We supply air-quality networks run by towns and agencies. They need an outdoor particulate sampler that draws air through a size-selecting inlet and a pre-weighed filter, whose gain in weight gives the dust concentration.

1. Volume and cost: 300 a year, at 2,500 euros each for material, bought parts and labour. Tooling is 25,000 euros at most in all.
2. Sampling: 16.7 L/min for 24 hours, held against up to 10 kPa of resistance. The filter receives the fraction below 10 micrometres.
3. Filter: round, 46.2 ±0.25 mm. A gloved operator changes it without tools, with 40 N of hand force at most and at least 15 mm of free height above the filter's carrier.
4. Joints: the inlet and our calibrators plug on by the 31.75 ±0.1 mm push joint of 40 CFR 50 Appendix L. The operator must be able to check for leaks on site.
5. Weather: all year outdoors, −20 to 45 °C. Rain and insects stay off the filter, which stays within 5 °C of the outside air.
6. Power: mains. If that fails, a 24-hour run must finish on the sampler's own battery, in winter too.
7. Transport size: 550 wide, 480 deep and 520 mm high, with everything that plugs or unscrews by hand taken off.
8. Mass: 30 kg complete, without a stand. Two people carry it; each handle must hold 270 N upwards alone, since they never share the load evenly.
9. Fixing: four M8 bolts from below at 416 x 170 mm, to our field stand.
10. Service: battery and fuses are reached through the door without tools.
11. Maker: an instrument firm with a machine shop, sheet-metal work, welding, painting and electronics assembly. Local suppliers do casting, moulding, spinning, extrusion, forging, springs, rubber, plating and cable work.

---

**What the numbers ask for**

Three needs pull against each other: a 24-hour battery run, 30 kg, and a filter clamp that seals every time by hand. The battery is the heaviest single item, so I start with power. A 6 W pump motor, a 1.2 W fan, and the display, sensor and electronics come to about 8 W. Over 24 hours at 12 V that is 8 × 24 / 12 = 16 Ah. An 18 Ah lead-acid block covers it, barely, at 5.5 kg. A larger block would use up most of the mass I have left, so I draw this one for now and come back to its thin margin in the check.

The inlet has to stand straight above the filter, because bends lose particles. The filter clamp therefore takes the full height of one side of the case, under the roof. A partition separates it from the pump, battery and control panel on the other side. The mains supply sits under a rear hood that is open below, where falling rain can't reach it or the sockets.

**Ten micrometres and no rain**

Air enters all round between two louvers 252 mm across and 35 mm apart, passes a screen with 1.2 mm slots, and is turned down by a cone. A funnel leads it to a 10 mm jet, where it moves at 278 cm³/s / 0.79 cm² = 3.5 m/s. Coarse particles strike a plate 29 mm below. The rest leave through three tubes that stand 47 mm above the plate, so water on the plate can't run down them. It runs out through a nipple whose bore lies 0.5 mm below the plate's surface, into a sealed jar.

With a 13 mm bore, the plain sum for a round jet puts the half-way cut nearer 15 than 10 micrometres. The cut goes with the bore to the power 1.5, so I make the bore 13 × (10/15)^(2/3) = 9.9, say 10 mm. The louvers and the turn up into the tubes take out some more, but I can't work out how much. The nozzle unscrews with the funnel and louvers above it, so a trial can settle the bore without touching the parts below.

The louvers are spun from 3003 aluminium. Press tools for 600 a year would eat much of the tooling budget; a spinning chuck doesn't. The impactor tube, nozzle and exit cone are turned from 6061 and joined by M62 x 1.5 threads with O-rings. The push joints are 31.75 mm spigots in 31.9 mm sockets with two O-rings each. For the leak check, a turned cup with a shut-off cock goes on the roof spigot, the pump draws a vacuum, a valve shuts and the operator watches the pressure.

**Closing on the filter with one hand**

The filter lies in a two-part acetal cassette, 58 mm across and 10 mm thick, that must be sealed on both faces. A screw clamp is the obvious way, but 25 mm of lift at 1.5 mm pitch takes 17 turns. I use a cam that does it in 188 degrees.

The cam lifts a roller, a sliding plate and the filter holder on four 11.9 mm rods. The cassette then meets the upper adapter and lifts it off its stops against four springs. So the springs set the sealing force, not the cassette's thickness. They give about 4 × 30 = 120 N, and the inlet's weight, which rides on the same adapter, brings it to an estimated 165 N. That squeezes soft silicone rings by 20%: 2.62 mm of cord in a groove 2.1 mm deep. The roller passes a crest 0.7 mm high and drops onto a flat, so the springs hold the cam shut.

With the holder's weight the cam pushes about 180 N over the last 4 mm of lift. Its edge is a circle set 12.9 mm off the shaft's axis. Where that push begins, about 41 degrees before the crest, the roller rises 9.6 mm per radian, so it takes 180 × 0.0096 = 1.7 N·m at most. At 75 mm from the shaft's axis, on the handle rods, that is 23 N before friction.

The cam is 5 mm stainless plate, laser-cut and then milled on its edge. The lower plate has bronze bushes 30 mm long, because the cam drags the follower sideways and short bushes would cock. Plates are milled from 6061; rods and shaft are ground stainless.

**Moving 16.7 litres on six watts**

I choose two diaphragms on one yoke, driven by an eccentric with 2 mm throw. The mean diameter is 35 mm, so the pump sweeps 962 mm² × 4 mm × 2 × 3,000 = 23 L/min. A single diaphragm with that stroke would need a mean diameter of 49.5 mm and load the motor once a turn. The eccentric's bearing runs in a slot in the yoke and drives it both ways, so no return spring is needed. I estimate 19 L/min against 10 kPa. A flow sensor lets the controller trim the motor's speed.

The pump housing is milled from acetal, the valve plates from aluminium, and the reeds are cut from polyester film. The diaphragms are compression-moulded silicone, which stays supple at −20 °C.

**A box two people can carry**

The shell takes about 0.9 m² of 2 mm sheet and a 3 mm door: 2.3 litres of metal, or 6.2 kg in 5052 aluminium. Steel at 60% of those thicknesses would weigh 11 kg and put the sampler over 30 kg. A moulded case would need tools far beyond the budget. So the shell is laser-cut, folded, welded and powder-coated.

A gloved hand needs 45 mm behind a grip. Fixed grips 8 mm thick, standing that far out, would make the case 563 mm wide. I use stainless bails that hang flat and stop square to the wall when lifted, with a backing plate inside.

The control panel is hinged at its foot. Two thumb screws free it, and it swings forward off the battery, fuse and pump. A fan draws outside air in through the back wall past the filter holder, and it leaves through the floor. Outside temperature is read by a probe in a stack of six ASA plates. Five are alike, and 1,500 a year earn a mould; the closed top one needs its own, which 300 a year barely justify.

Motor, fan, flow sensor, valve, battery, power supply, display, hinges, latches, jar and connectors are bought.

**Putting it together**

The shell is welded and painted first, then gets its feet, handles, sockets, water trap and fan. The clamp goes in through the doorway and hangs from the roof; its cam drive is built on the bottom plate and follows. Then come partition, flow line, pump, battery, panel and door. Shield, downtube and inlet go on last.

**Check against the brief**

- Cost and tooling: not costed. Spun louvers, folded sheet and few moulds serve both, but quotes must be added up against the 2,500 and 25,000 euros before release.
- Flow of 16.7 L/min at 10 kPa: to be tested; 23 L/min swept. Diaphragm life also needs a test, at 4.3 million strokes a run. The motor is brushed and will wear, and the pump is screwed hard to the floor, so the case will hum; it needs a brushless motor and rubber mounts, which aren't drawn yet.
- 10 micrometre cut: to be tested; the plain sum gives about 10 with the 10 mm jet, but what the louvers and the turn add is in doubt as said above.
- Filter: met; its recess is 47 mm, the largest filter 46.45. The backing screen has 3 mm holes, coarser support than an etched one. The cassette can be laid in upside down, so it needs care until its top is made wider than the holder's 58.4 mm recess; the model doesn't have that yet.
- Free height: met, 21 mm against 15 (25 of lift, less 3 that the adapter follows and 0.5 by which each of the two O-rings stands out).
- Hand force: to be tested; I estimate 25 N of the 40 at the handle rods. Parting the cassette, a 47.1 mm nose pressed into 47 mm, must be measured too, and the nose turned smaller if it takes more than 40 N.
- Push joints: met as drawn, 31.75 mm, to be turned within ±0.1; the 31.9 mm sockets take the largest, 31.85. Leak check: provided.
- Rain, insects and the 5 °C limit: to be tested.
- Running at −20 to 45 °C: not shown; the ratings of motor, valve, flow sensor, display and power supply have to be checked, and any part that falls short replaced.
- Power: met on mains (90 W supplied, 8 W drawn besides charging); the battery run is missed in winter. A new, full battery at room temperature lasts 24 hours; at 0 °C I estimate 22. The lead-acid block must give way to a lithium iron phosphate one that still yields 16 Ah at −20 °C when aged, and more if the pump draws over its 6 W; its size has to be worked out from the cells' cold discharge curve and checked against the room beside the pump, and it costs more and needs warming before it can be charged in frost. This battery isn't in the model below yet, and the sampler can't be released until it is.
- Size: met, 495 x 430.6 x 461 mm over posts, latches and spigot, within 550 x 480 x 520.
- Mass: met, 26.5 kg of 30.
- Handles at 270 N: met on paper for the bail, 134 MPa at its pivot and at most 153 MPa at the middle of the grip, where 304 yields at 205; the posts and the wall behind are to be tested.
- M8 fixing: met, with four rivet nuts at 416 x 170 mm. It isn't optional: loose on its feet, the sampler tips at under 30 N at the inlet (260 N × 0.12 m / 1.08 m). So the downtube and inlet go on only when the four bolts are tight, and come off before they are loosened, in the workshop too.
- Service access: met; door latches, panel screws and the battery's wing nuts all turn by hand.

design.py (build123d, millimetres) builds the pieces and their assembly, and ends with product, the parts list, where each made piece names the folder of its shop programs. Its other words: bodies: what moves as one, the first standing still; joins: how the copies of a body hold; joints: a tree, each at 0 in the pose drawn; after: joints that move first; holds_by: the pair that keeps a setting, or hand, or load; stops: copies that meet at the end of a range; loops: pins that close a linkage; followers: pushed along until they touch; springs: their two ends; cables: drawn only; order: each copy with the way it comes from, and how far; show: about six seconds of the product at work; comes_out: pulls right out; along: threaded on before the wire is fixed; beside: lies by the product; bends: pressed aside as the other moves; yearly: how many are made in a year; spec: the ratings, loads, sizes and flows of such a product; lead: screwed in along its way. Part 1 of 3:

FILE: design.py
"""Particulate matter air sampler: louvered inlet, cam-closed filter clamp, twin diaphragm pump, controller."""
from math import cos, radians, sin, sqrt, tan

from build123d import *


PX, NX, PY, NY, PZ, NZ = (1, 0, 0), (-1, 0, 0), (0, 1, 0), (0, -1, 0), (0, 0, 1), (0, 0, -1)
SIDES = (-1, 1)
PITCH = {3: 0.5, 4: 0.7, 5: 0.8, 6: 1, 8: 1.25, 12: 1.5, 13.16: 1.337, 16: 1.5}  # 13.16 is G1/4
PILOT = 3.3  # for 4.2 tapping screws

# Cabinet; heights count from its underside, the hood is at -y and the door at +y
WIDTH, DEPTH, HEIGHT, SHEET = 457, 305, 406, 2
BEND = 2 * SHEET  # what a bend takes of each leg
OUT_X, OUT_Y = WIDTH / 2, DEPTH / 2
IN_X, IN_Y, CEILING = OUT_X - SHEET, OUT_Y - SHEET, HEIGHT - SHEET
LIP, SILL = 18, 38  # rim of the doorway
FOOT_H, FOOT_X, FOOT_Y = 15, 180, 120  # feet
STAND_PITCH, STAND_HOLE = (416, 170), 11  # four M8 nuts in the floor, by which it is bolted to its field stand
HOOD_W, HOOD_D, HOOD_LOW, HOOD_TOP = 430, 102, 190, 396
HANDLE_Y, HANDLE_Z, HANDLE_SPAN, HANDLE_DROP, HANDLE_D, HANDLE_R, HANDLE_TAIL = -50, 264, 114, 44, 8, 12, 8
POST_D, POST_H, POST_STUD, PIVOT = 16, 19, 14, 13
BACKING, BACKING_UP = (46, 138, 3), 6  # spreads the posts' moment over the wall
STAY_Y, STAY_Z, STAY_PITCH, STAY_EYE = 112, 267, 14, (9, 0, 5)
HOOK_Y, HOOK_Z, HOOK_PITCH, HOOK_T, HOOK_L = 135, 209, 32, 2.5, 28
DOOR_T, DOOR_W, DOOR_TOP, SEAL_T, SEAL_W = 3, 450, 402, 6.4, 8  # door, with a seal of soft sponge squeezed 30%
RIB_X, RIB_Z, RIB_D, RIB_R = 155, (50, 348), 20, 9  # keeps the door flat on its seal
HINGE_L, HINGE_Z, KNUCKLE, LEAF, RIVET_UP, RIVET_X = 400, 8, 4.5, 16, 10, (-170, -10, 150)
DOOR_Y = OUT_Y + KNUCKLE
LATCH_X, LATCH_D, LATCH_FLATS, TONGUE_Y, DOOR_STUD, EYE_T = 179, 22, 20, 144, (195, 320), 1.5
TONGUE_Z = TONGUE_Y - DOOR_Y - DOOR_T
FAN_X, FAN_Z, FAN_S, FAN_T, FAN_PITCH = -120, 320, 120, 25, 105
VENT_AT, VENT_D, VENT_FLANGE, VENT_H = (-120, 0), 114, 3, 10  # the air leaves through the floor; a dust filter covers each grille
POWER_AT, PROBE_AT, DRAIN_AT = (-60, 222), (-100, 222), (-170, 204)  # sockets and drain valve in the back wall, under the hood
WALL_X, WALL_H, WALL_FRONT, WALL_FLANGE = -13.5, 345, 120, 26  # partition
WALL_SCREW_X, WALL_SCREW_Y, WALL_SCREW_Z = WALL_X - 16, (-100, 100), (205, 250)
GROMMET_D, WALL_GROMMET, DATA_AT = 25, (-90, 215), (70, 114)

# Air line
SPIGOT_D, SPIGOT_L, SOCKET_D, SOCKET_L, AIR_D = 31.75, 40, 31.9, 36, 28  # the 1.25 in push joint of 40 CFR 50 Appendix L
TUBE_D, JOINT_D, JOINT_PITCH, JOINT_L, RELIEF, BORE_D = 70, 62, 1.5, 14, 2.5, 58  # screwed joints
DOWNTUBE_D, DOWNTUBE_L, CUP_H = 40, 310, 53
TRAP_Y, TRAP_Z, TRAP_PITCH, TRAP_SIZE, TRAP_BORE_X, TRAP_PORTS = -118, 324, 95, (36, 28, 107), 22.5, (-6, 34)
DAMPER_AT, DAMPER_PLATE, DAMPER_X, DAMPER_D, DAMPER_L, DAMPER_PORT = (110, 355), (196, 80, 5), 58, 70, 80, 20
DAMPER_SCREWS, SENSOR_X, SENSOR_PITCH, SENSOR_UP = [(-88, -30), (10, 30)], -56, 44, 20
VALVE_AT, VALVE_PITCH = (-70, 160), 16

# Inlet; heights count from its lower end
TAPER_Z, EXIT_H, IMPACTOR_TOP, BAND_Z, NOZZLE_TOP, CONE_TOP, FUNNEL_TOP = 28, 60, 199, 209, 228, 285, 362
FUNNEL_D, FUNNEL_FLANGE, FUNNEL_T, FUNNEL_HOLE = 140, 182, 2, 50
LOUVER_D, LOUVER_FLAT, LOUVER_H, LOUVER_T, LOUVER_HOLE, LOUVER_PCD, DISC_D = 252, 188, 34, 1.5, 112, 172, 136
SPACER_D, SPACER_L = 10, 35  # between the louvers
INLET_TOP = FUNNEL_TOP + SPACER_L + 2 * LOUVER_T
SCREEN_D, SCREEN_T, SCREEN_H, SCREEN_SLOTS, SCREEN_SLOT = 161, 0.5, 34.6, 200, (1.2, 27)
JET_D, JET_Z, TARGET_Z, TARGET_T, RECEIVER_D, RECEIVER_L, RECEIVER_R = 10, 144, 115, 8, 16, 55, 19
DRAIN_Z, DRAIN_DEPTH, NIPPLE_D, NIPPLE_L, JAR_X = 119, 10, 13.16, 48, 101
LID_D, LID_H, BOSS_W, BOSS_H, BOSS_Z, JAR_D, JAR_DROP = 72, 14, 22, 45, 34, 62, 61
NECK_D, NECK_CORE, NECK_PITCH, NECK_TIP = 56.5, 54.1, 4.233, 1  # the jar's GPI 58-400 finish, 6 threads an inch
NECK_L, NECK_END, NECK_IN, NECK_PLAY = 7.2, 8.9, 12, 0.3  # in the lid, the thread runs out in a relief

# Filter clamp with the straight PM10 adapter, about the spigot's axis; drawn shut
CLAMP_X, CLAMP_Y, ROOF_PITCH, SIDE_PITCH = -120, 27, (105, 78), 78
PLATE_L, PLATE_W, PLATE_T, BASE_L = 160, 100, 12, 213
BASE_Z, LOWER_Z, UPPER_Z, TOP_Z = 139, 246, 312, CEILING - PLATE_T
ROD_D, ROD_PITCH, BUSH_D, RUN, SLIDE = 12, (132, 72), 14, 0.05, 0.1
PILOT_D, PILOT_L = 9, 3  # a pilot at each end sets the rod in its plate
GUIDE_D, GUIDE_L = 18, 30  # the lower plate's bushes reach down toward the cam, whose drag would cock short ones
ROD_L, SPRING_L = TOP_Z - BASE_Z - PLATE_T, TOP_Z - UPPER_Z - PLATE_T - 1
SPRING_D, SPRING_WIRE, OVERTRAVEL, CLIP_T = 16.2, 1.4, 3, 1.2
HOLDER_H, HOLDER_PCD, HOLDER_FLAT, PORT_Z, SEAT, LEAD_IN = 39, 54, 32.5, 19, 5, 2.5
CASSETTE_D, CASSETTE_H, FILTER_D, OPEN_D, LEDGE, FOIL = 58, 10, 46.2, 40, 3, 0.4  # 46.2 reference filter
CASSETTE_Z = LOWER_Z + PLATE_T + HOLDER_H - SEAT
COLLAR = UPPER_Z - CASSETTE_Z - CASSETTE_H
GLAND = (49.6, 56.4, 2.1)  # inside, outside and depth of a face groove; the AS568-135 ring is stretched into it
SHAFT_Z, CAM_R, LIFT, DWELL, CAM_T, HORN, CAM_PCD, HUB_NOSE = 116, 75, 25, 8, 5, 16, 29, 18
SWING, CREST = 180 + DWELL, CAM_R / cos(radians(DWELL)) - CAM_R  # the roller rides over the crest and drops onto a flat
FOLLOWER_D, FOLLOWER_L, ROLLER_D, ROLLER_W, AXLE_D, FORK_W, FORK_LAP = 12, 64, 13, 5, 4, 6, 3  # the roller is a 624 bearing
BLOCK_Y, BLOCK_SIZE, BLOCK_PITCH, HUB_END, HUB_SCREW = 23, (36, 14, 37), 22, 14.8, 8.5
SHAFT_FRONT, SHAFT_REAR, RING_D, RING_L = 103, 30, 44, 20
LEVER_D, LEVER_L, LEVER_M, LEVER_STUD = 14, 64, 12, 13

# Pump, stroke along its x
PUMP_AT, CASE, STROKE_Z, THROW = (33, -60), (50, 80, 56), 28, 2
CHAMBER_D, RIM_D, WEB, DISC, YOKE_L, BOSS_D = 42, 48, 1.5, 28, 24, 8
RETAINER_T, TOP_GAP = 3.5, 0.7
FOLD_R, FOLD_W, FOLD_T = (DISC + CHAMBER_D) / 4, 6.5, 1
PINCH = 0.8 * WEB  # the diaphragm as gripped, at its rim and its middle
WEB_X = CASE[0] / 2 - PINCH
PASSAGES, HEAD_PITCH, MOUNT_PITCH, PUMP_FEET = (62, 12), (62, 42), (32, 32), [(-12, 18), (12, -18)]
VALVE_PLATE_T, REED_T, COVER_T, REED_PORT, REED_ROOT, REED_W = 9, 0.125, 7, 8, 17, 8
MOUNT_T, MOTOR_BOSS, MOTOR_PCD, MOTOR_D, MOTOR_L, ECCENTRIC_Z, ECCENTRIC_H, GRUB_Z = 6, 10, 21, 32, 60, 41, 14, 10
CRANK_PIN, CRANK_L = 4.005, 6.5  # k5 seat of a 624 bearing

# Battery and control panel
BATTERY_AT, BATTERY, TRAY_W, TIE_PITCH = (140, -45), (77, 181, 167), 116, 96
PANEL_X, PANEL_W, PANEL_FRONT, PANEL_KNEE, PANEL_RISE, PANEL_TAB, PANEL_PITCH = 92.5, 205, 120, 175, 80, 24, 150
PANEL_TOP, PANEL_REAR, PANEL_CATCH, PANEL_LAP, SHELF_PITCH = PANEL_KNEE + PANEL_RISE, -98, -88, 20, 180
PANEL_HINGE_L, PANEL_HINGE_Z, PANEL_RIVET_X = 200, SILL - KNUCKLE / 2, (-80, 0, 80)  # open, the panel lies on the sill
SWITCH_AT, SWITCH_HOLE, UNSCREW = (-60, 140), (12.9, 19.2), 10
LCD_UP, LCD_HOLES, LCD_WINDOW, KEYS_UP, KEY_PITCH, KEYS = 16, (183, 47), (148, 30), -31, 22, 6
BOARD_Y, BOARD, BOARD_HOLES, KEY_BOARD, PCB_T, PANEL_GROMMETS = -25, (140, 100), (130, 90), (160, 20), 1.6, [(-60, -125), (-25, -125)]
PLUGS = {"battery": (-52, 34), "charger": (-38, 34), "pump": (-24, 34), "fan": (-10, 34), "valve": (4, 34), "filter": (20, 34),
         "ambient": (34, 34), "flow": (48, 34), "display": (-30, -36), "keys": (10, -36), "serial": (40, -36), "switch": (-56, 5)}
KEY_PLUG, PRESSURE_AT, TAPE_T, LCD_POST, BOARD_POST = (0, 0), [(50, 10), (50, -8)], 0.8, 16, 10
FILM_T, KEY_GAP = 0.125, 0.2  # shims keep the keys clear of their film

# Radiation shield and power supply
BRACKET_X, BRACKET_W, BRACKET_H, SHELF_L, SHIELD_Y, GUSSET = -148, 60, 102, 108, 86, (86, 76)
BRACKET_SCREWS = [(-16, -24), (16, -86)]
GILL_D, GILL_PITCH, GILLS, GILL_T, GILL_PCD, MOUNT_H, STEM_H, STEM_FLANGE = 122, 12.7, 5, 2, 68, 15, 52, 4
PEG_D, STEM_SCREW = 12, 16
CRADLE_AT, CRADLE, CRADLE_LIP, CRADLE_STUDS, SUPPLY = (75, 215), (127, 54, 88), 40, (100, 72), (118, 48, 76)


def polar(r, degrees, z=0):
    return r * cos(radians(degrees)), r * sin(radians(degrees)), z


def ring(pcd, count, z=0, start=0):
    return [polar(pcd / 2, start + 360 * k / count, z) for k in range(count)]


def corners(pitch, z=0):
    return [(i * pitch[0] / 2, j * pitch[1] / 2, z) for i in SIDES for j in SIDES]


def facing(way, points, frame=Pos()):
    """Places at the points whose z axis looks along way."""
    return [frame * Location(Plane(p, z_dir=way)) for p in points]


def revolved(*outline):
    with BuildPart() as part:
        with BuildSketch(Plane.XZ):
            Polygon(*outline, align=None)
        revolve()
    return part.part


def band(line, t=SHEET, radius=SHEET):
    """Section of bent sheet about its centre line."""
    with BuildSketch() as section:
        with BuildLine():
            FilletPolyline(*line, radius=radius + t / 2)
        trace(line_width=t)
    return section.sketch


def block(size, z=0, radius=0):
    with BuildPart() as part:
        with BuildSketch(Plane.XY.offset(z)):
            RectangleRounded(*size[:2], radius) if radius else Rectangle(*size[:2])
        extrude(amount=size[2])
    return part.part


def drill(places, d, depth=None):
    with Locations(places):
        Hole(d / 2, depth)


def tap(places, d, depth):
    drill(places, d, depth)
    drill(places, round(d - PITCH[d], 1), depth + 3.5 * PITCH[d])


def tube(outside, inside, low, high):
    return revolved((inside / 2, low), (outside / 2, low), (outside / 2, high), (inside / 2, high))


def socket():
    # Inside of a push joint from its shoulder to its mouth, with grooves for two AS568-026 rings
    r, groove = SOCKET_D / 2, 17.3
    return [(r, SOCKET_L), *[p for z in (24, 10) for p in ((r, z + 1.25), (groove, z + 1.25), (groove, z - 1.25), (r, z - 1.25))], (r, 2), (r + 0.7, 0)]


def spigot(top):
    r = SPIGOT_D / 2
    return [(r, top - 2), (r - 0.7, top), (AIR_D / 2, top)]


def male(z, way):
    """M62 x 1.5 nose from its shoulder to its end; an AS568-036 ring lies in the relief."""
    r = JOINT_D / 2
    return [(r - 1, z), (r - 1, z + RELIEF * way), (r, z + RELIEF * way), (r, z + (JOINT_L - 1) * way), (r - 1, z + JOINT_L * way)]


def female(z, way):
    r = JOINT_D / 2
    return [(r + 0.9, z), (r + 0.45, z + 0.6 * way), (r + 0.45, z + 4 * way), (r, z + 4 * way), (r, z + 15 * way),
            (r + 0.5, z + 15 * way), (r + 0.5, z + 18 * way), (BORE_D / 2, z + 18 * way)]


# ---- Inlet

def make_louver():
    """Drawn open side up, as it is spun."""
    m = LOUVER_T / 2
    with BuildPart() as part:
        with BuildSketch(Plane.XZ):
            add(band([(LOUVER_HOLE / 2, m), (LOUVER_FLAT / 2, m), (LOUVER_D / 2 - m, LOUVER_H - 4), (LOUVER_D / 2 - m, LOUVER_H)], LOUVER_T, 2 * LOUVER_T))
        revolve()
        drill(ring(LOUVER_PCD, 4), 4.5)
    return part.part


def make_rain_cone():
    # Its flange is the disc on top
    neck = LOUVER_HOLE / 2 - 0.2
    return revolved((0, 2), (DISC_D / 2 - 0.5, 2), (DISC_D / 2, 1.5), (DISC_D / 2, 0), (neck, 0), (neck, -8), (8, -50), (0, -50))


def make_screen():
    with BuildPart() as part:
        add(tube(SCREEN_D, SCREEN_D - 2 * SCREEN_T, 0, SCREEN_H))
        with Locations((0, 0, SCREEN_H / 2)), PolarLocations(SCREEN_D / 2, SCREEN_SLOTS, 180 / SCREEN_SLOTS):
            Box(3, *SCREEN_SLOT, mode=Mode.SUBTRACT)
    return part.part


def make_funnel():
    m, h = FUNNEL_T / 2, FUNNEL_TOP - NOZZLE_TOP
    with BuildPart() as part:
        with BuildSketch(Plane.XZ):
            add(band([(FUNNEL_HOLE / 2, m), (TUBE_D / 2 - m, m), (FUNNEL_D / 2 - m, CONE_TOP - NOZZLE_TOP), (FUNNEL_D / 2 - m, h - m), (FUNNEL_FLANGE / 2, h - m)], FUNNEL_T, 2 * FUNNEL_T))
        revolve()
        drill(ring(LOUVER_PCD, 4, h), 4.5)
    return part.part


def make_nozzle():
    r = TUBE_D / 2
    return revolved((FUNNEL_HOLE / 2, NOZZLE_TOP), (r, NOZZLE_TOP), (r, BAND_Z + 0.55), (r - 0.5, BAND_Z + 0.55), (r - 0.5, BAND_Z - 0.55), (r, BAND_Z - 0.55),
                    (r, IMPACTOR_TOP + 0.5), (r - 0.5, IMPACTOR_TOP), *male(IMPACTOR_TOP, -1), (26, IMPACTOR_TOP - JOINT_L), (9, 170), (9, JET_Z),
                    (JET_D / 2, JET_Z), (JET_D / 2, NOZZLE_TOP - 38))


def make_impactor_tube():
    r, under = TUBE_D / 2, TARGET_Z - TARGET_T
    with BuildPart() as part:
        add(revolved((0, TARGET_Z), (BORE_D / 2, TARGET_Z), *female(IMPACTOR_TOP, -1)[::-1], (r - 0.5, IMPACTOR_TOP), (r, IMPACTOR_TOP - 0.5),
                     (r, EXIT_H + 0.5), (r - 0.5, EXIT_H), *female(EXIT_H, 1), (BORE_D / 2, under), (0, under)))
        drill(ring(2 * RECEIVER_R, 3, TARGET_Z, 60), RECEIVER_D, 2 * TARGET_T)
        tap(facing(PX, [(r, 0, DRAIN_Z)]), NIPPLE_D, DRAIN_DEPTH)  # the nipple's bore lies just under the plate, which drains dry
    return part.part


def make_receiver_tube():
    r = (RECEIVER_D + 0.05) / 2
    return revolved((6.5, 0), (r - 0.4, 0), (r, 1.2), (r, TARGET_T), (9, TARGET_T), (9, TARGET_T + 2), (r, TARGET_T + 3), (r, RECEIVER_L), (6.5, RECEIVER_L))


def make_exit_cone():
    r, top = TUBE_D / 2, EXIT_H + JOINT_L
    return revolved((DOWNTUBE_D / 2, 0), (r, TAPER_Z), (r, EXIT_H - 0.5), (r - 0.5, EXIT_H), *male(EXIT_H, 1), (27, top),
                    (AIR_D / 2, SOCKET_L + 4), (AIR_D / 2, SOCKET_L), *socket())


def neck_turn(d, tip):
    """One turn of the jar's thread, with flanks at 60 degrees."""
    r, depth = d / 2, 1.6
    foot = tip / 2 + depth * tan(radians(30))
    with BuildPart() as part:
        with BuildLine():
            Helix(NECK_PITCH, NECK_PITCH, r)
        with BuildSketch(Plane.XZ):
            Polygon((r - depth, -foot), (r, -tip / 2), (r, tip / 2), (r - depth, foot), align=None)
        sweep(is_frenet=True)
    return part.part


def lid_blank():
    r, bore, relief, top = LID_D / 2, (NECK_CORE + NECK_PLAY) / 2, NECK_D / 2 + 0.5, 2 * NECK_END - NECK_L
    return revolved((bore + 0.5, 0), (r - 0.5, 0), (r, 0.5), (r, BOSS_H), (0, BOSS_H), (0, BOSS_Z), (4, BOSS_Z), (4, NECK_IN), (bore, NECK_IN),
                    (bore, top), (relief, top), (relief, NECK_L), (bore, NECK_L), (bore, 0.5))


def make_jar_lid():
    with BuildPart() as part:
        with BuildSketch():
            SlotCenterPoint((-LID_D / 2, 0), (0, 0), BOSS_W)
        extrude(amount=BOSS_H)
        fillet(part.edges().group_by(Axis.Z)[-1], BOSS_W / 2 - 1)
        Cylinder(LID_D, 2 * LID_H)
        add(lid_blank(), mode=Mode.INTERSECT)
        for k in (1, 2, 3):
            with Locations((0, 0, NECK_END - k * NECK_PITCH)):
                add(neck_turn(NECK_D + NECK_PLAY, NECK_TIP + NECK_PLAY), mode=Mode.SUBTRACT)
        port = facing(NX, [(-LID_D / 2, 0, BOSS_Z)])
        drill(port, NIPPLE_D, 15)
        drill(port, 11.8, LID_D / 2 + 4.5)
    return part.part


def make_downtube():
    r, shoulder = DOWNTUBE_D / 2, DOWNTUBE_L - SPIGOT_L
    return revolved((r - 0.5, 0), (r, 0.5), (r, shoulder - 2), (SPIGOT_D / 2, shoulder), *spigot(DOWNTUBE_L), (AIR_D / 2, SOCKET_L), *socket())


def make_test_cup():
    r = DOWNTUBE_D / 2
    return revolved((r - 0.5, 0), (r, 0.5), (r, CUP_H - 1), (r - 1, CUP_H), (NIPPLE_D / 2, CUP_H), (NIPPLE_D / 2, SOCKET_L), *socket())


# ---- Cabinet

def make_cabinet():
    x, y, z = OUT_X - SHEET / 2, OUT_Y - SHEET / 2, HEIGHT - SHEET / 2
    with BuildPart() as part:
        with BuildSketch(Plane.XZ.offset(OUT_Y)):
            add(band([(-x, 0), (-x, z), (x, z), (x, 0)]))
        extrude(amount=BEND - DEPTH)
        with BuildSketch():
            for s in SIDES:
                add(band([(s * x, y - 10), (s * x, y), (s * (OUT_X - LIP), y)]))
        extrude(amount=HEIGHT - BEND - 1)
        with BuildSketch(Plane.YZ):
            add(band([(y - 10, z), (y, z), (y, HEIGHT - LIP)]))
        extrude(amount=OUT_X - BEND - 1, both=True)
        with Locations([Pos(s * OUT_X, y, HEIGHT) * Rot(0, -45 * s, 0) for s in SIDES]):
            Box(3 * LIP, SHEET, 0.6, mode=Mode.SUBTRACT)  # mitres
        roof = Pos(CLAMP_X, CLAMP_Y, HEIGHT)
        drill([roof], 33, 3)
        drill(facing(PZ, corners(ROOF_PITCH), roof), 6.6, 3)
        drill(facing(NX, TRAP_SCREWS), 5.5, 3)
        drill(facing(NX, BASE_SCREWS), 6.6, 3)
        for s in SIDES:
            drill(facing(PX, posts(s)), 6.6, 3)
            drill(facing(PX, stay_screws(s)), 3.4, 3)
            drill(facing(PX, hook_studs(s)), 4, 3)
    return part.part


def grille():
    with BuildSketch() as slots:
        for k in range(-6, 7):
            with Locations((0, 8.5 * k)):
                SlotOverall(2 * sqrt((VENT_D / 2) ** 2 - (8.5 * k) ** 2), 6)
    return slots.sketch

def make_back():
    """Back wall, floor and door sill in one."""
    y, m = OUT_Y - SHEET / 2, SHEET / 2
    with BuildPart() as part:
        with BuildSketch(Plane.YZ):
            add(band([(-y, CEILING), (-y, m), (y, m), (y, SILL)]))
        extrude(amount=IN_X, both=True)
        fillet(part.edges().filter_by(Axis.Y).group_by(Axis.Z)[-1], SHEET)
        with Locations([(s * OUT_X, OUT_Y, 0) for s in SIDES]):
            Box(2 * LIP + 1, 2 * BEND, 3 * SILL, mode=Mode.SUBTRACT)
        with BuildSketch(Plane.XZ.offset(IN_Y)):  # fan grille, and the slot that the cradle hooks into
            with Locations((FAN_X, FAN_Z)):
                add(grille())
            with Locations((CRADLE_AT[0], CRADLE_AT[1] + CRADLE[2] - SHEET)):
                RectangleRounded(CRADLE[0] + 2, 5, 1)
        extrude(amount=SHEET, mode=Mode.SUBTRACT)
        with BuildSketch(), Locations(VENT_AT):
            add(grille())
        extrude(amount=SHEET, mode=Mode.SUBTRACT)
        drill(facing(PY, WALL_SCREWS[0] + PANEL_SCREWS[0] + DAMPER_PILOTS), PILOT, 3)
        drill(facing(PY, FAN_SCREWS + CRADLE_NUTS), 4.5, 3)
        for (x, z), d in ((POWER_AT, 16.2), (PROBE_AT, 12.2), (DRAIN_AT, 12.5)):
            drill(facing(PY, [(x, -IN_Y, z)]), d, 3)
        drill(facing(PY, [(x, OUT_Y, HINGE_Z + RIVET_UP) for x in RIVET_X]), 3.2, 3)
        drill(WALL_SCREWS[1] + PANEL_SCREWS[1], PILOT, 3)
        drill(facing(PZ, PUMP_FEET, Pos(*PUMP_AT) * Rot(0, 0, 90)), 4.5, 3)
        drill(TIES, 6.6, 3)
        drill(VENT_STUDS, 4, 3)
        drill(corners(STAND_PITCH), STAND_HOLE, 3)
    return part.part


def make_hood():
    x, face, z = (HOOD_W - SHEET) / 2, SHEET / 2 - HOOD_D, HOOD_TOP - SHEET / 2
    with BuildPart() as part:
        with BuildSketch(Plane.XY.offset(HOOD_LOW)):
            add(band([(-x, 0), (-x, face), (x, face), (x, 0)]))
        extrude(amount=HOOD_TOP - HOOD_LOW - BEND)
        with BuildSketch(Plane.YZ):
            add(band([(face, z - 10), (face, z), (0, z)]))
        extrude(amount=HOOD_W / 2 - BEND - 0.5, both=True)
        lap = HOOD_D - BEND - 0.5  # the top laps over the sides
        with Locations((0, -lap / 2, z)):
            Box(HOOD_W, lap, SHEET)
        with Locations([(s * x, -lap / 2, HOOD_TOP - BEND) for s in SIDES]):
            Box(SHEET, lap, 2 * SHEET - 0.6)
        drill(facing(NY, [(BRACKET_X + u, -HOOD_D, HOOD_TOP + v) for u, v in BRACKET_SCREWS]), 8.7, 3)
    return part.part


def make_door():
    low = HINGE_Z - KNUCKLE / 2
    with BuildSketch() as cutout:  # the standard quarter-turn cut-out, whose flats keep the housing from turning
        Circle(LATCH_D / 2 + 0.25)
        Rectangle(LATCH_FLATS + 0.3, LATCH_FLATS + 0.3, mode=Mode.INTERSECT)
    with BuildPart() as part:
        with BuildSketch(Plane.XZ):
            with Locations((0, (low + DOOR_TOP) / 2)):
                RectangleRounded(DOOR_W, DOOR_TOP - low, 5)
            with Locations([(s * LATCH_X, HOOK_Z) for s in SIDES]):
                add(cutout.sketch, mode=Mode.SUBTRACT)
        extrude(amount=-DOOR_T)
        drill(facing(PY, [(s * DOOR_STUD[0], 0, DOOR_STUD[1]) for s in SIDES]), 4)
        drill(facing(PY, [(-x, 0, HINGE_Z + RIVET_UP) for x in RIVET_X]), 3.2)
    return part.part


def make_door_rib():
    low, high = RIB_Z
    with BuildPart() as part:
        with BuildSketch(Plane.XZ):
            add(band([(-RIB_X, low), (-RIB_X, high), (RIB_X, high), (RIB_X, low)], DOOR_T, RIB_R))
        extrude(amount=RIB_D)
    return part.part


def make_door_seal():
    low, high, w = SILL - SEAL_W - 1, DOOR_TOP - 1, DOOR_W - 2
    with BuildPart() as part:
        with BuildSketch(Plane.XZ), Locations((0, (low + high) / 2)):
            RectangleRounded(w, high - low, 5)
            RectangleRounded(w - 2 * SEAL_W, high - low - 2 * SEAL_W, 3, mode=Mode.SUBTRACT)
        extrude(amount=SEAL_T)
    return part.part


def make_hook():
    y = TONGUE_Y - HOOK_Y + HOOK_T / 2
    with BuildPart() as part:
        with BuildSketch():
            add(band([(HOOK_T / 2, -8), (HOOK_T / 2, y), (HOOK_L, y)], HOOK_T, HOOK_T))
        extrude(amount=HOOK_PITCH / 2 + 7, both=True)
        drill(facing(PX, [(0, 0, s * HOOK_PITCH / 2) for s in SIDES]), 4.5, 3)
    return part.part


def make_stay_anchor():
    with BuildPart() as part:
        with BuildSketch(), Locations((4, 0)):
            RectangleRounded(22, STAY_PITCH + 10, 3)
        extrude(amount=STAY_EYE[2])
        drill([(0, s * STAY_PITCH / 2) for s in SIDES], 3)
        drill([STAY_EYE], 4)
    return part.part


def post_blank():
    r = POST_D / 2
    return revolved((0, -POST_STUD), (2.3, -POST_STUD), (3, 0.7 - POST_STUD), (3, -2), (2.3, -2), (2.3, 0), (r, 0), (r, POST_H - 2.5), (r - 2.5, POST_H), (0, POST_H))


def make_handle_post():
    """A fork with a ledge in its lower side: the bail's tail meets it when the bail stands square to the wall."""
    w, ledge = HANDLE_D + 0.4, PIVOT - HANDLE_D / 2
    with BuildPart() as part:
        add(post_blank())
        add(block((2 * POST_D, w, POST_H), ledge), mode=Mode.SUBTRACT)
        with BuildSketch(Plane.XY.offset(ledge)), Locations((POST_D - HANDLE_D / 2, 0)):
            SlotOverall(2 * POST_D, w)
        extrude(amount=HANDLE_D / 2 - HANDLE_TAIL - 1.2, mode=Mode.SUBTRACT)
        drill(facing(PY, [(0, 0, PIVOT)]), 3)
    return part.part


def make_handle_plate():
    with BuildPart() as part:
        with Locations((BACKING_UP - BACKING[0] / 2, 0)):
            add(block(BACKING, radius=4))
        drill([(0, s * HANDLE_SPAN / 2) for s in SIDES], 6.6)
    return part.part


def make_bail():
    y = HANDLE_SPAN / 2
    with BuildPart() as part:
        with BuildLine():
            FilletPolyline((0, -y, HANDLE_TAIL), (0, -y, -HANDLE_DROP), (0, y, -HANDLE_DROP), (0, y, HANDLE_TAIL), radius=HANDLE_R)
        with BuildSketch(Plane((0, -y, HANDLE_TAIL))):
            Circle(HANDLE_D / 2)
        sweep()
        drill(facing(PY, [(0, 0, 0)]), 3.3)
    return part.part


def make_partition():
    x, y, z = SHEET / 2, SHEET / 2 - IN_Y, 1.5 * SHEET
    with BuildPart() as part:
        with BuildSketch(Plane.XY.offset(SHEET + BEND + WALL_FLANGE)):
            add(band([(x, WALL_FRONT), (x, y), (-WALL_FLANGE, y)]))
        extrude(amount=WALL_H - BEND - WALL_FLANGE)
        with BuildSketch(Plane.XZ.offset(-WALL_FRONT)):
            add(band([(x, 2 * WALL_FLANGE), (x, z), (-WALL_FLANGE, z)]))
        extrude(amount=WALL_FRONT + IN_Y - BEND)
        drill(facing(PY, WALL_SCREWS[0], Pos(-WALL_X, 0, 0)) + facing(PZ, WALL_SCREWS[1], Pos(-WALL_X, 0, 0)), 5, 3)
        drill(facing(PX, [(0, CLAMP_Y + s * SIDE_PITCH / 2, BASE_Z + PLATE_T / 2) for s in SIDES]), 6.6, 3)
        drill(facing(PX, [(0, VALVE_AT[0], VALVE_AT[1] + s * VALVE_PITCH / 2) for s in SIDES]), 4.5, 3)
        drill(facing(PX, [(0, *DATA_AT)]), 12.2, 3)
        drill(facing(PX, [(0, *WALL_GROMMET)]), GROMMET_D, 3)
    return part.part


def make_control_panel():
    """It swings forward on a hinge at its foot, and frees battery, fuses and pump."""
    m = SHEET / 2
    k = m * (sqrt(2) - 1)
    with BuildPart() as part:
        with BuildSketch(Plane.YZ):
            add(band([(PANEL_FRONT - m, PANEL_HINGE_Z + 0.5), (PANEL_FRONT - m, PANEL_KNEE - k), (PANEL_FRONT - PANEL_RISE - k, PANEL_TOP - m), (PANEL_REAR, PANEL_TOP - m)]))
        extrude(amount=PANEL_W / 2, both=True)
        with BuildSketch(Plane(DESK)):
            with Locations((0, LCD_UP)):
                RectangleRounded(*LCD_WINDOW, 2)
            with Locations((0, KEYS_UP)), Locations(KEY_SPOTS):
                Circle(6)
        with BuildSketch(Plane.XZ.offset(SHEET - PANEL_FRONT)), Locations(SWITCH_AT):
            Rectangle(*SWITCH_HOLE)
        extrude(amount=-SHEET, mode=Mode.SUBTRACT)
        drill(LCD_POSTS + BOARD_POSTS, 4.2, 3)
        drill(CATCHES, 5, 3)
        drill(panel_rivets(1), 3.2, 4)
    return part.part


def make_panel_foot():
    m = SHEET / 2
    with BuildPart() as part:
        with BuildSketch(Plane.YZ):
            add(band([(PANEL_FRONT + PANEL_TAB, SHEET + m), (PANEL_FRONT - m, SHEET + m), (PANEL_FRONT - m, PANEL_HINGE_Z - 0.5)]))
        extrude(amount=PANEL_W / 2, both=True)
        drill(facing(PZ, PANEL_SCREWS[1], Pos(-PANEL_X, 0, 0)), 5, 3)
        drill(panel_rivets(-1), 3.2, 4)
    return part.part


def make_panel_shelf():
    """The panel's top is screwed down on it; the hoses pass through it, and stay when the panel opens."""
    y, z = SHEET / 2 - IN_Y, PANEL_TOP - 1.5 * SHEET
    with BuildPart() as part:
        with BuildSketch(Plane.YZ):
            add(band([(PANEL_REAR + PANEL_LAP, z), (y, z), (y, PANEL_TOP + PANEL_TAB)]))
        extrude(amount=PANEL_W / 2, both=True)
        drill([(*p, z) for p in PANEL_GROMMETS], GROMMET_D, 3)
        drill(CATCHES, 5.4, 5)
        drill(facing(PY, PANEL_SCREWS[0], Pos(-PANEL_X, 0, 0)), 5, 3)
    return part.part


def make_key_film():
    """Seals the keys' holes; the keys are pressed through it."""
    return block((KEYS * KEY_PITCH + 18, 24, FILM_T), radius=3)


def make_display_cover():
    return block((LCD_WINDOW[0] + 16, LCD_WINDOW[1] + 16, 2), radius=3)


def make_cover_tape():
    with BuildPart() as part:
        add(block((LCD_WINDOW[0] + 15, LCD_WINDOW[1] + 15, TAPE_T)))
        Box(LCD_WINDOW[0] + 3, LCD_WINDOW[1] + 3, 4 * TAPE_T, mode=Mode.SUBTRACT)
    return part.part


def make_controller_board():
    with BuildPart() as part:
        add(block((*BOARD, PCB_T)))
        drill(corners(BOARD_HOLES), 3.2)
    return part.part


def make_button_board():
    with BuildPart() as part:
        add(block((*KEY_BOARD, PCB_T)))
        drill(KEY_SCREWS, 3.2)
    return part.part


def make_battery_tray():
    y = BATTERY[1] / 2 + BEND - SHEET / 2
    with BuildPart() as part:
        with BuildSketch(Plane.YZ):
            add(band([(-y, 20), (-y, SHEET / 2), (y, SHEET / 2), (y, 20)]))
        extrude(amount=TRAY_W / 2, both=True)
        drill([(s * TIE_PITCH / 2, 0) for s in SIDES], 6.6)
    return part.part


def make_battery_clamp():
    with BuildPart() as part:
        add(block((TRAY_W, 30, 5), radius=5))
        drill([(s * TIE_PITCH / 2, 0) for s in SIDES], 7)
        Hole(2)  # for the fuse holder
    return part.part


def make_water_trap():
    w, d, h = TRAP_SIZE
    with BuildPart() as part:
        with Locations((w / 2, 0)):
            Box(w, d, h)
        mouth = facing(NZ, [(TRAP_BORE_X, 0, -h / 2)])
        drill(mouth, 16, 15)
        drill(mouth, 14.5, h - 10)
        for z in TRAP_PORTS:
            with Locations(facing(PY, [(TRAP_BORE_X, 0, z)])):
                Cylinder(6, d, align=(Align.CENTER, Align.CENTER, Align.MIN), mode=Mode.SUBTRACT)
        tap(facing(NX, [(0, 0, s * TRAP_PITCH / 2) for s in SIDES]), 5, 9.5)
    return part.part


def make_damper_plate():
    with BuildPart() as part:
        add(block(DAMPER_PLATE, radius=5))
        drill(DAMPER_SCREWS, 5)
        drill([(SENSOR_X, s * SENSOR_PITCH / 2) for s in SIDES], 4)
    return part.part


def make_damper_tube():
    return tube(DAMPER_D, DAMPER_D - 6, 0, DAMPER_L)


def make_damper_cap():
    with BuildPart() as part:
        add(tube(DAMPER_D, 0, 0, 6))
        drill([(s * DAMPER_PORT, 0) for s in SIDES], 12)
        Hole(2.5)  # pressure tap
    return part.part


# ---- Filter clamp

def make_top_plate():
    with BuildPart() as part:
        add(block((PLATE_L, PLATE_W, PLATE_T), radius=5))
        with Locations((0, 0, PLATE_T)):
            CounterBoreHole(16.1, 18, 3.4)  # AS568-124 ring on the sliding spigot
            add(tube(71.2, 66.4, -1.4, 0), mode=Mode.SUBTRACT)  # AS568-038 ring against the roof
        with Locations(corners(ROD_PITCH, PLATE_T)):
            CounterBoreHole(2.75, 5, 5.5)
        drill(corners(ROD_PITCH), PILOT_D, PILOT_L + 0.5)
        drill(corners(ROOF_PITCH), 6)
    return part.part


def sliding_plate(seat):
    with BuildPart() as part:
        add(block((PLATE_L, PLATE_W, PLATE_T), radius=5))
        drill(corners(ROD_PITCH), seat)
    return part.part


def make_upper_plate():
    with BuildPart() as part:
        add(sliding_plate(BUSH_D))
        Hole(JOINT_D / 2 + 1.05)
    return part.part


def make_lower_plate():
    with BuildPart() as part:
        add(sliding_plate(GUIDE_D))
        Hole(FOLLOWER_D / 2)
        drill(ring(HOLDER_PCD, 3), 4.5)
    return part.part


def make_bottom_plate():
    with BuildPart() as part:
        with BuildSketch():
            RectangleRounded(BASE_L, PLATE_W, 2)
            SlotOverall(182, CAM_T + 3, mode=Mode.SUBTRACT)
        extrude(amount=PLATE_T)
        drill(corners(ROD_PITCH) + corners((BLOCK_PITCH, 2 * BLOCK_Y)), 5.5)
        drill(corners(ROD_PITCH, PLATE_T), PILOT_D, PILOT_L + 0.5)
        tap(facing(PX, corners((BASE_L, SIDE_PITCH), PLATE_T / 2)), 5, 10)
    return part.part


def make_guide_rod():
    r, pilot, base = (ROD_D - SLIDE) / 2, (PILOT_D - RUN) / 2, BASE_Z + PLATE_T
    end = [(0, -PILOT_L), (pilot - 0.5, -PILOT_L), (pilot, 0.5 - PILOT_L), (pilot, 0), (r - 0.3, 0), (r, 0.3)]
    with BuildPart() as part:
        add(revolved(*end, *[(x, ROD_L - z) for x, z in end[::-1]]))
        for z in CLIP_Z:
            add(tube(ROD_D, 10, z - base, z - base + CLIP_T + 0.05), mode=Mode.SUBTRACT)
        tap([(0, 0, -PILOT_L), (0, 0, ROD_L + PILOT_L)], 5, 18)
    return part.part


def make_spring():
    return tube(SPRING_D, SPRING_D - 2 * SPRING_WIRE, 0, SPRING_L)


def make_upper_housing():
    r, top = TUBE_D / 2, HEIGHT + SPIGOT_L - UPPER_Z - PLATE_T
    return revolved((r - 0.5, 0), (r, 0.5), (r, 46), (r - 6, 54), (SPIGOT_D / 2, 58), *spigot(top), (AIR_D / 2, 48), (BORE_D / 2, 24), *female(0, 1)[::-1])


def lower_housing_blank():
    r, neck = TUBE_D / 2, JOINT_D / 2 + 0.95
    return revolved((OPEN_D / 2, -COLLAR), (r - 0.5, -COLLAR), (r, 0.5 - COLLAR), (r, 0), (neck, 0), (neck, PLATE_T - 0.2), (JOINT_D / 2 - 1, PLATE_T - 0.2),
                    *male(PLATE_T, 1)[1:], (27, PLATE_T + JOINT_L), (OPEN_D / 2, 0))


def make_lower_housing():
    with BuildPart() as part:
        add(lower_housing_blank())
        add(tube(GLAND[1], GLAND[0], -COLLAR, GLAND[2] - COLLAR), mode=Mode.SUBTRACT)
    return part.part


def holder_blank():
    r, seat = TUBE_D / 2, CASSETTE_D / 2 + 0.2
    return revolved((0, 0), (r - 0.5, 0), (r, 0.5), (r, HOLDER_H - 0.5), (r - 0.5, HOLDER_H), (seat + LEAD_IN, HOLDER_H), (seat, HOLDER_H - LEAD_IN), (seat, HOLDER_H - SEAT),
                    (OPEN_D / 2, HOLDER_H - SEAT), (OPEN_D / 2, 10), (0, 10))


def make_filter_holder():
    with BuildPart() as part:
        add(holder_blank())
        add(tube(GLAND[1], GLAND[0], HOLDER_H - SEAT - GLAND[2], HOLDER_H - SEAT), mode=Mode.SUBTRACT)
        Box(2 * TUBE_D, 2 * HOLDER_FLAT, 3 * HOLDER_H, mode=Mode.INTERSECT)
        drill(facing(NY, [(0, -HOLDER_FLAT, PORT_Z)]), 12, 16)
        drill(facing(PY, [(0, HOLDER_FLAT, PORT_Z)]), 8, 16)
        tap(ring(HOLDER_PCD, 3), 4, 10)
    return part.part


def make_cassette_base():
    r, h = CASSETTE_D / 2, CASSETTE_H - LEDGE
    return revolved((OPEN_D / 2, 0), (r - 0.5, 0), (r, 0.5), (r, h), (23.9, h), (23.5, h - 0.6), (23.5, LEDGE), (OPEN_D / 2, LEDGE))


def make_cassette_top():
    r, h, nose = CASSETTE_D / 2, CASSETTE_H - LEDGE + 0.2, LEDGE + 1.9 * FOIL  # the nose pinches the filter's rim
    return revolved((OPEN_D / 2, nose), (23.15, nose), (23.55, nose + 0.6), (23.55, h), (r, h), (r, CASSETTE_H - 0.5), (r - 0.5, CASSETTE_H), (OPEN_D / 2, CASSETTE_H))


def make_backing_screen():
    with BuildPart() as part:
        add(tube(FILTER_D, 0, 0, FOIL))
        drill([(0, 0)] + [p for k in range(1, 5) for p in ring(9 * k, 6 * k)], 3)
    return part.part


def follower_blank():
    r = FOLLOWER_D / 2
    return revolved((0, -FORK_LAP), (r - 0.5, -FORK_LAP), (r, 0.5 - FORK_LAP), (r, FOLLOWER_L - 1), (r - 1, FOLLOWER_L), (0, FOLLOWER_L))


def make_follower():
    """Its fork reaches down over the cam's edge, which keeps the roller in line."""
    with BuildPart() as part:
        add(follower_blank())
        add(block((2 * FOLLOWER_D, FORK_W, FORK_LAP + ROLLER_D + 1), -FORK_LAP), mode=Mode.SUBTRACT)
        drill(facing(PY, [(0, 0, ROLLER_D / 2)]), AXLE_D)
    return part.part


def make_adjusting_nut():
    return revolved((FOLLOWER_D / 2, 0), (17, 0), (17.5, 0.5), (17.5, 7.5), (17, 8), (FOLLOWER_D / 2, 8))


def make_cam():
    """Seen from the door: a flat at full lift, a crest, then half a turn of fall; a horn at each end meets the roller."""
    r, low, back, tip = ROLLER_D / 2 + SLIDE, CAM_R - LIFT, ROLLER_D / 2 + HORN, CAM_R + 12
    far = lambda x, y: Vector(x, y).rotate(Axis.Z, -SWING)
    fall, top, end = LIFT + CREST, polar(CAM_R + CREST, 90 - DWELL), far(r, sqrt(low**2 - r**2))
    with BuildPart() as part:
        with BuildSketch() as outline:
            with BuildLine():
                ThreePointArc(top, Vector(polar(fall / 2, 90 - DWELL)) + polar(low + fall / 2, -DWELL), far(0, low))
                RadiusArc(far(0, low), end, low)
                Polyline(end, far(r, tip), far(back, tip), polar(back / cos(radians(DWELL / 2)), 180 - DWELL / 2), (-back, tip), (-r, tip), (-r, CAM_R), top)
            make_face()
            fillet([v for v in outline.vertices() if v.X < -r + 0.1 and abs(v.X * cos(radians(DWELL)) - v.Y * sin(radians(DWELL))) > 2], 3.2)
            fillet(outline.vertices().sort_by_distance(top)[0], 30)
        extrude(amount=CAM_T / 2, both=True)
        Hole(HUB_NOSE / 2 + 0.1)
        drill(ring(CAM_PCD, 3), 4.5)
        drill(CAM_HOLES, 6.6)
    return part.part

def make_cam_hub():
    r = ROD_D / 2
    with BuildPart() as part:
        add(revolved((r, -HUB_END), (HUB_NOSE / 2 - 0.5, -HUB_END), (HUB_NOSE / 2, 0.5 - HUB_END), (HUB_NOSE / 2, CAM_T / 2), (20, CAM_T / 2), (20, HUB_END - 0.5), (19.5, HUB_END), (r, HUB_END)))
        drill(ring(CAM_PCD, 3, start=60), 4)
        drill(facing(PX, [(20, 0, HUB_SCREW)]), 6, 16)
    return part.part


def make_camshaft():
    r = (ROD_D - RUN) / 2
    with BuildPart() as part:
        add(revolved((0, -SHAFT_FRONT), (r - 0.6, -SHAFT_FRONT), (r, 0.6 - SHAFT_FRONT), (r, SHAFT_REAR - 0.6), (r - 0.6, SHAFT_REAR), (0, SHAFT_REAR)))
        with Locations([(6, 0, z) for z in (HUB_SCREW, RING_L / 2 - SHAFT_FRONT)]):
            Box(2, ROD_D, 8, mode=Mode.SUBTRACT)  # flats for the set screws
    return part.part


def make_shaft_block():
    with BuildPart() as part:
        add(block(BLOCK_SIZE, -BLOCK_SIZE[2]))
        drill(facing(PY, [(0, 0, SHAFT_Z - BASE_Z)]), BUSH_D)
        tap([(s * BLOCK_PITCH / 2, 0) for s in SIDES], 5, 10)
    return part.part


def make_handle_ring():
    r, h = RING_D / 2, RING_L / 2
    with BuildPart() as part:
        add(revolved((ROD_D / 2, -h), (r - 1, -h), (r, 1 - h), (r, h - 1), (r - 1, h), (ROD_D / 2, h)))
        for s in SIDES:
            tap(facing((0, s, 0), [(0, s * r, 0)]), LEVER_M, LEVER_STUD + 2.5)
        drill(facing(PX, [(r, 0, 0)]), 6, r - 3)
    return part.part


def make_handle_rod():
    r, m = LEVER_D / 2, LEVER_M / 2
    with BuildPart() as part:
        add(revolved((0, -LEVER_STUD), (m - 1, -LEVER_STUD), (m, 1 - LEVER_STUD), (m, -RELIEF), (m - 1, -RELIEF), (m - 1, 0), (r, 0), (r, LEVER_L - r), (0, LEVER_L - r)))
        with Locations((0, 0, LEVER_L - r)):
            Sphere(r)
    return part.part


# ---- Pump

def make_pump_housing():
    x, y, z = CASE
    with BuildPart() as part:
        add(block(CASE))
        add(block((YOKE_L + 2 * THROW + 2, 26, z), STROKE_Z - 7, 5.5), mode=Mode.SUBTRACT)
        for side in HEADS:
            drill([side], 10.2, 12)
            drill([side], CHAMBER_D, 6)
            drill([side], RIM_D + 0.4, PINCH)
            drill(facing(PZ, [(s * 9.5, 0, 0) for s in SIDES], side), 4, 14)  # the air behind the diaphragms passes from side to side
            drill(facing(PZ, corners(PASSAGES), side), 6, x / 2)
            drill(facing(PZ, corners(PASSAGES), side), 9.7, 1.4)  # AS568-010 rings
            drill(facing(PZ, corners(HEAD_PITCH), side), PILOT, 11)
        ports = [(0, s * PASSAGES[0] / 2, z) for s in SIDES]
        drill(ports, 12, 13)
        drill(ports, 10.5, z - STROKE_Z + 10)
        drill(corners(MOUNT_PITCH, z), PILOT, 12)
        drill(PUMP_FEET, PILOT, 13)
    return part.part


def head_plate(t):
    with BuildPart() as part:
        add(block((CASE[1], CASE[2], t), radius=2))
        drill(corners(HEAD_PITCH), 4.5)
    return part.part


def make_valve_plate():
    with BuildPart() as part:
        add(head_plate(VALVE_PLATE_T))
        Hole(CHAMBER_D / 2, THROW + TOP_GAP)  # the chamber follows fold and retainer, so that little air stays in it
        Hole(DISC / 2 + 1, THROW + TOP_GAP + RETAINER_T)
        drill(corners(PASSAGES), 6)
        drill([(REED_PORT, v) for v in REED_ROWS], 5)  # delivery ports
        with BuildSketch(), Locations([(-REED_PORT - 2, v) for v in REED_ROWS]):
            SlotOverall(16, REED_W + 2)  # the suction reeds open into these
        extrude(amount=VALVE_PLATE_T, mode=Mode.SUBTRACT)
    return part.part


def make_reed_sheet():
    leg = REED_ROOT - REED_PORT
    with BuildSketch() as cut:
        for radius, mode in ((REED_W / 2 + 1, Mode.ADD), (REED_W / 2, Mode.SUBTRACT)):
            Circle(radius, mode=mode)
            Rectangle(leg, 2 * radius, align=(Align.MIN, Align.CENTER), mode=mode)
    with BuildPart() as part:
        add(head_plate(REED_T))
        drill(corners(PASSAGES), 6)
        with BuildSketch(), Locations([Rot(0, 0, a) * Pos(REED_PORT, v) for a in (0, 180) for v in REED_ROWS]):
            add(cut.sketch)
        extrude(amount=REED_T, mode=Mode.SUBTRACT)
    return part.part


def make_valve_cover():
    end = PASSAGES[0] / 2
    with BuildPart() as part:
        add(head_plate(COVER_T))
        with BuildSketch():
            for v in REED_ROWS:
                SlotCenterPoint((-(end + REED_PORT) / 2, v), (-end, v), 5.5)  # suction: ends under the reed
                SlotCenterPoint(((end + REED_PORT - 1) / 2, v), (end, v), REED_W + 2)  # delivery: the reed opens into it
        extrude(amount=4, mode=Mode.SUBTRACT)
    return part.part


def make_diaphragm():
    """A flat centre and rim, with a fold between them."""
    with BuildPart() as part:
        with BuildSketch(Plane.XZ):
            Polygon((BOSS_D / 2, 0), (RIM_D / 2, 0), (RIM_D / 2, WEB), (BOSS_D / 2, WEB), align=None)
            with Locations((FOLD_R, WEB)):
                Circle(FOLD_W / 2)
                Circle(FOLD_W / 2 - FOLD_T, mode=Mode.SUBTRACT)
            split(bisect_by=Plane.XZ.offset(-WEB), keep=Keep.TOP)
        revolve()
    return part.part


def make_retainer():
    r = DISC / 2
    return revolved((2.2, 0), (r - 0.6, 0), (r, 0.6), (r, RETAINER_T - 1), (r - 1, RETAINER_T), (4.5, RETAINER_T), (2.2, 1.2))


def make_retainer_bush():
    """Its boss passes the diaphragm, so that the screw draws the retainer down on solid material."""
    r, low = DISC / 2, YOKE_L / 2 - WEB_X
    return revolved((2.2, low), (4.6, low), (5, low + 0.4), (5, -2), (r, -2), (r, -0.6), (r - 0.6, 0), (BOSS_D / 2, 0), (BOSS_D / 2, PINCH), (2.2, PINCH))


def make_yoke():
    with BuildPart() as part:
        add(block((YOKE_L, 18, 17), -5))
        add(block((13.1, 20, 6), 6), mode=Mode.SUBTRACT)
        drill(facing(PX, [(0, 0, 0)]), 4)
    return part.part


def eccentric_blank():
    return revolved((0, -CRANK_L), (7, -CRANK_L), (7, ECCENTRIC_H - 0.4), (6.6, ECCENTRIC_H), (2, ECCENTRIC_H), (2, 2.5), (0, 2.5))


def make_eccentric():
    with BuildPart() as part:
        add(eccentric_blank())
        split(bisect_by=Plane.XY)
        with Locations((0, THROW)):
            add(tube(6, 0, -1.5, 0))
            add(tube(CRANK_PIN, 0, -CRANK_L, 0))
        drill(facing(NY, [(0, -7, GRUB_Z)]), 3, 6)
    return part.part


def make_motor_mount():
    with BuildPart() as part:
        add(block((42, 42, MOUNT_T), radius=3))
        Hole(MOTOR_BOSS / 2)
        drill(ring(MOTOR_PCD, 3), 3.4)
        drill(corners(MOUNT_PITCH), 4.5)
    return part.part


# ---- Radiation shield and power supply

def gill_outline(crown):
    """Outer skin of a shield plate from its flat top to its rim."""
    r = GILL_D / 2
    return [(38, 4), (50, 1), (r, -GILL_PITCH)] if crown else [(48, 0), (r, -GILL_PITCH)]


def make_gill():
    skin = gill_outline(False)
    with BuildPart() as part:
        add(revolved((12, 0), *skin, (GILL_D / 2 - 2.8, -GILL_PITCH), (47.2, -GILL_T), (12, -GILL_T)))
        with Locations(ring(GILL_PCD, 3, start=90)):
            add(revolved((0, -1), (4.2, -1), (3.9, -GILL_PITCH), (0, -GILL_PITCH)))
            add(revolved((0, 0), (2.2, 0), (2.4, -GILL_PITCH), (0, -GILL_PITCH)), mode=Mode.SUBTRACT)
        fillet([e for e in part.edges().filter_by_position(Axis.Z, -GILL_T - 0.1, 0.1 - GILL_T).filter_by(GeomType.CIRCLE) if abs(e.radius - 12) > 1], 0.8)
    return part.part


def make_crown():
    with BuildPart() as part:
        add(revolved((0, 4), *gill_outline(True), (GILL_D / 2 - 2.6, -GILL_PITCH), (48.9, -0.8), (37.8, 2), (0, 2)))
        with Locations(ring(GILL_PCD, 3, start=90)):
            add(revolved((0, 3), (4.6, 3), (4.3, -GILL_PITCH), (0, -GILL_PITCH)))
            add(revolved((0, 2), (2.3, 2), (2.5, -GILL_PITCH), (0, -GILL_PITCH)), mode=Mode.SUBTRACT)
        fillet([e for e in part.edges().filter_by_position(Axis.Z, -1, 0).filter_by(GeomType.CIRCLE) if e.radius < GILL_D / 2 - 12], 2)
    return part.part


def make_shield_stem():
    under = STEM_H - STEM_FLANGE
    with BuildPart() as part:
        add(revolved((PEG_D / 2, 0), (16, 0), (17, 1), (17, 24), (19, 26), (19, under), (39, under), (39, STEM_H), (5, STEM_H), (5, 27), (PEG_D / 2, 27)))
        drill(ring(GILL_PCD, 3, start=90), 4.5)
        drill(facing(NY, [(0, -17, STEM_SCREW)]), 5, 13)
    return part.part


def make_stud_mount():
    r = PEG_D / 2 - 0.05
    return revolved((3.1, -15), (9, -15), (10, -14), (10, -2.5), (9, -2.5), (9, 0), (16, 0), (16, MOUNT_H - 1), (15, MOUNT_H), (r, MOUNT_H), (r, MOUNT_H + 24), (r - 1, MOUNT_H + 25), (3.1, MOUNT_H + 25))


def make_shield_bracket():
    m = SHEET / 2
    with BuildPart() as part:
        with BuildSketch(Plane.YZ):
            add(band([(-m, -BRACKET_H), (-m, -m), (-SHELF_L, -m)]))
        extrude(amount=BRACKET_W / 2, both=True)
        fillet(part.edges().filter_by(Axis.Y).group_by(Axis.Z)[0] + part.edges().filter_by(Axis.Z).group_by(Axis.Y)[0], 6)
        drill(facing(NY, [(u, 0, v) for u, v in BRACKET_SCREWS]), 7, 3)
        drill([(0, -SHIELD_Y)], 20.5, 3)
    return part.part


def make_gusset():
    with BuildPart() as part:
        with BuildSketch():
            Polygon((0, 3), (3, 0), (GUSSET[0], 0), (GUSSET[0], 2), (2, GUSSET[1]), (0, GUSSET[1]), align=None)
        extrude(amount=SHEET)
    return part.part


def make_cradle():
    w, d, h = CRADLE
    m = SHEET / 2
    with BuildPart() as part:
        with BuildSketch(Plane.YZ):
            add(band([(10, h - m), (-m, h - m), (-m, m), (-d - m, m), (-d - m, CRADLE_LIP)]))
        extrude(amount=w / 2, both=True)
        drill(facing(PY, [(s * CRADLE_STUDS[0] / 2, 0, CRADLE_STUDS[1]) for s in SIDES]), 4, 3)
    return part.part


# ---- Bought parts

def hexagon(across, low, high, bore=0):
    with BuildPart() as part:
        with BuildSketch(Plane.XY.offset(low)):
            RegularPolygon(across / 2, 6, major_radius=False)
        extrude(amount=high - low)
        if bore:
            Hole(bore / 2)
    return part.part


def make_screw(d, length, head, height, crown=0.0):
    """Socket cap screw, or with a crown a pan or button head."""
    r = head / 2
    with BuildPart() as part:
        add(revolved((0, -length), (d / 2, -length), (d / 2, 0), (r, 0), (r, height), (0, height)))
        if crown:
            fillet(part.edges().group_by(Axis.Z)[-1], crown)
        add(hexagon(0.65 * d, height / 2, height), mode=Mode.SUBTRACT)
    return part.part


def make_o_ring(bore, cord):
    return Torus((bore + cord) / 2, cord / 2)
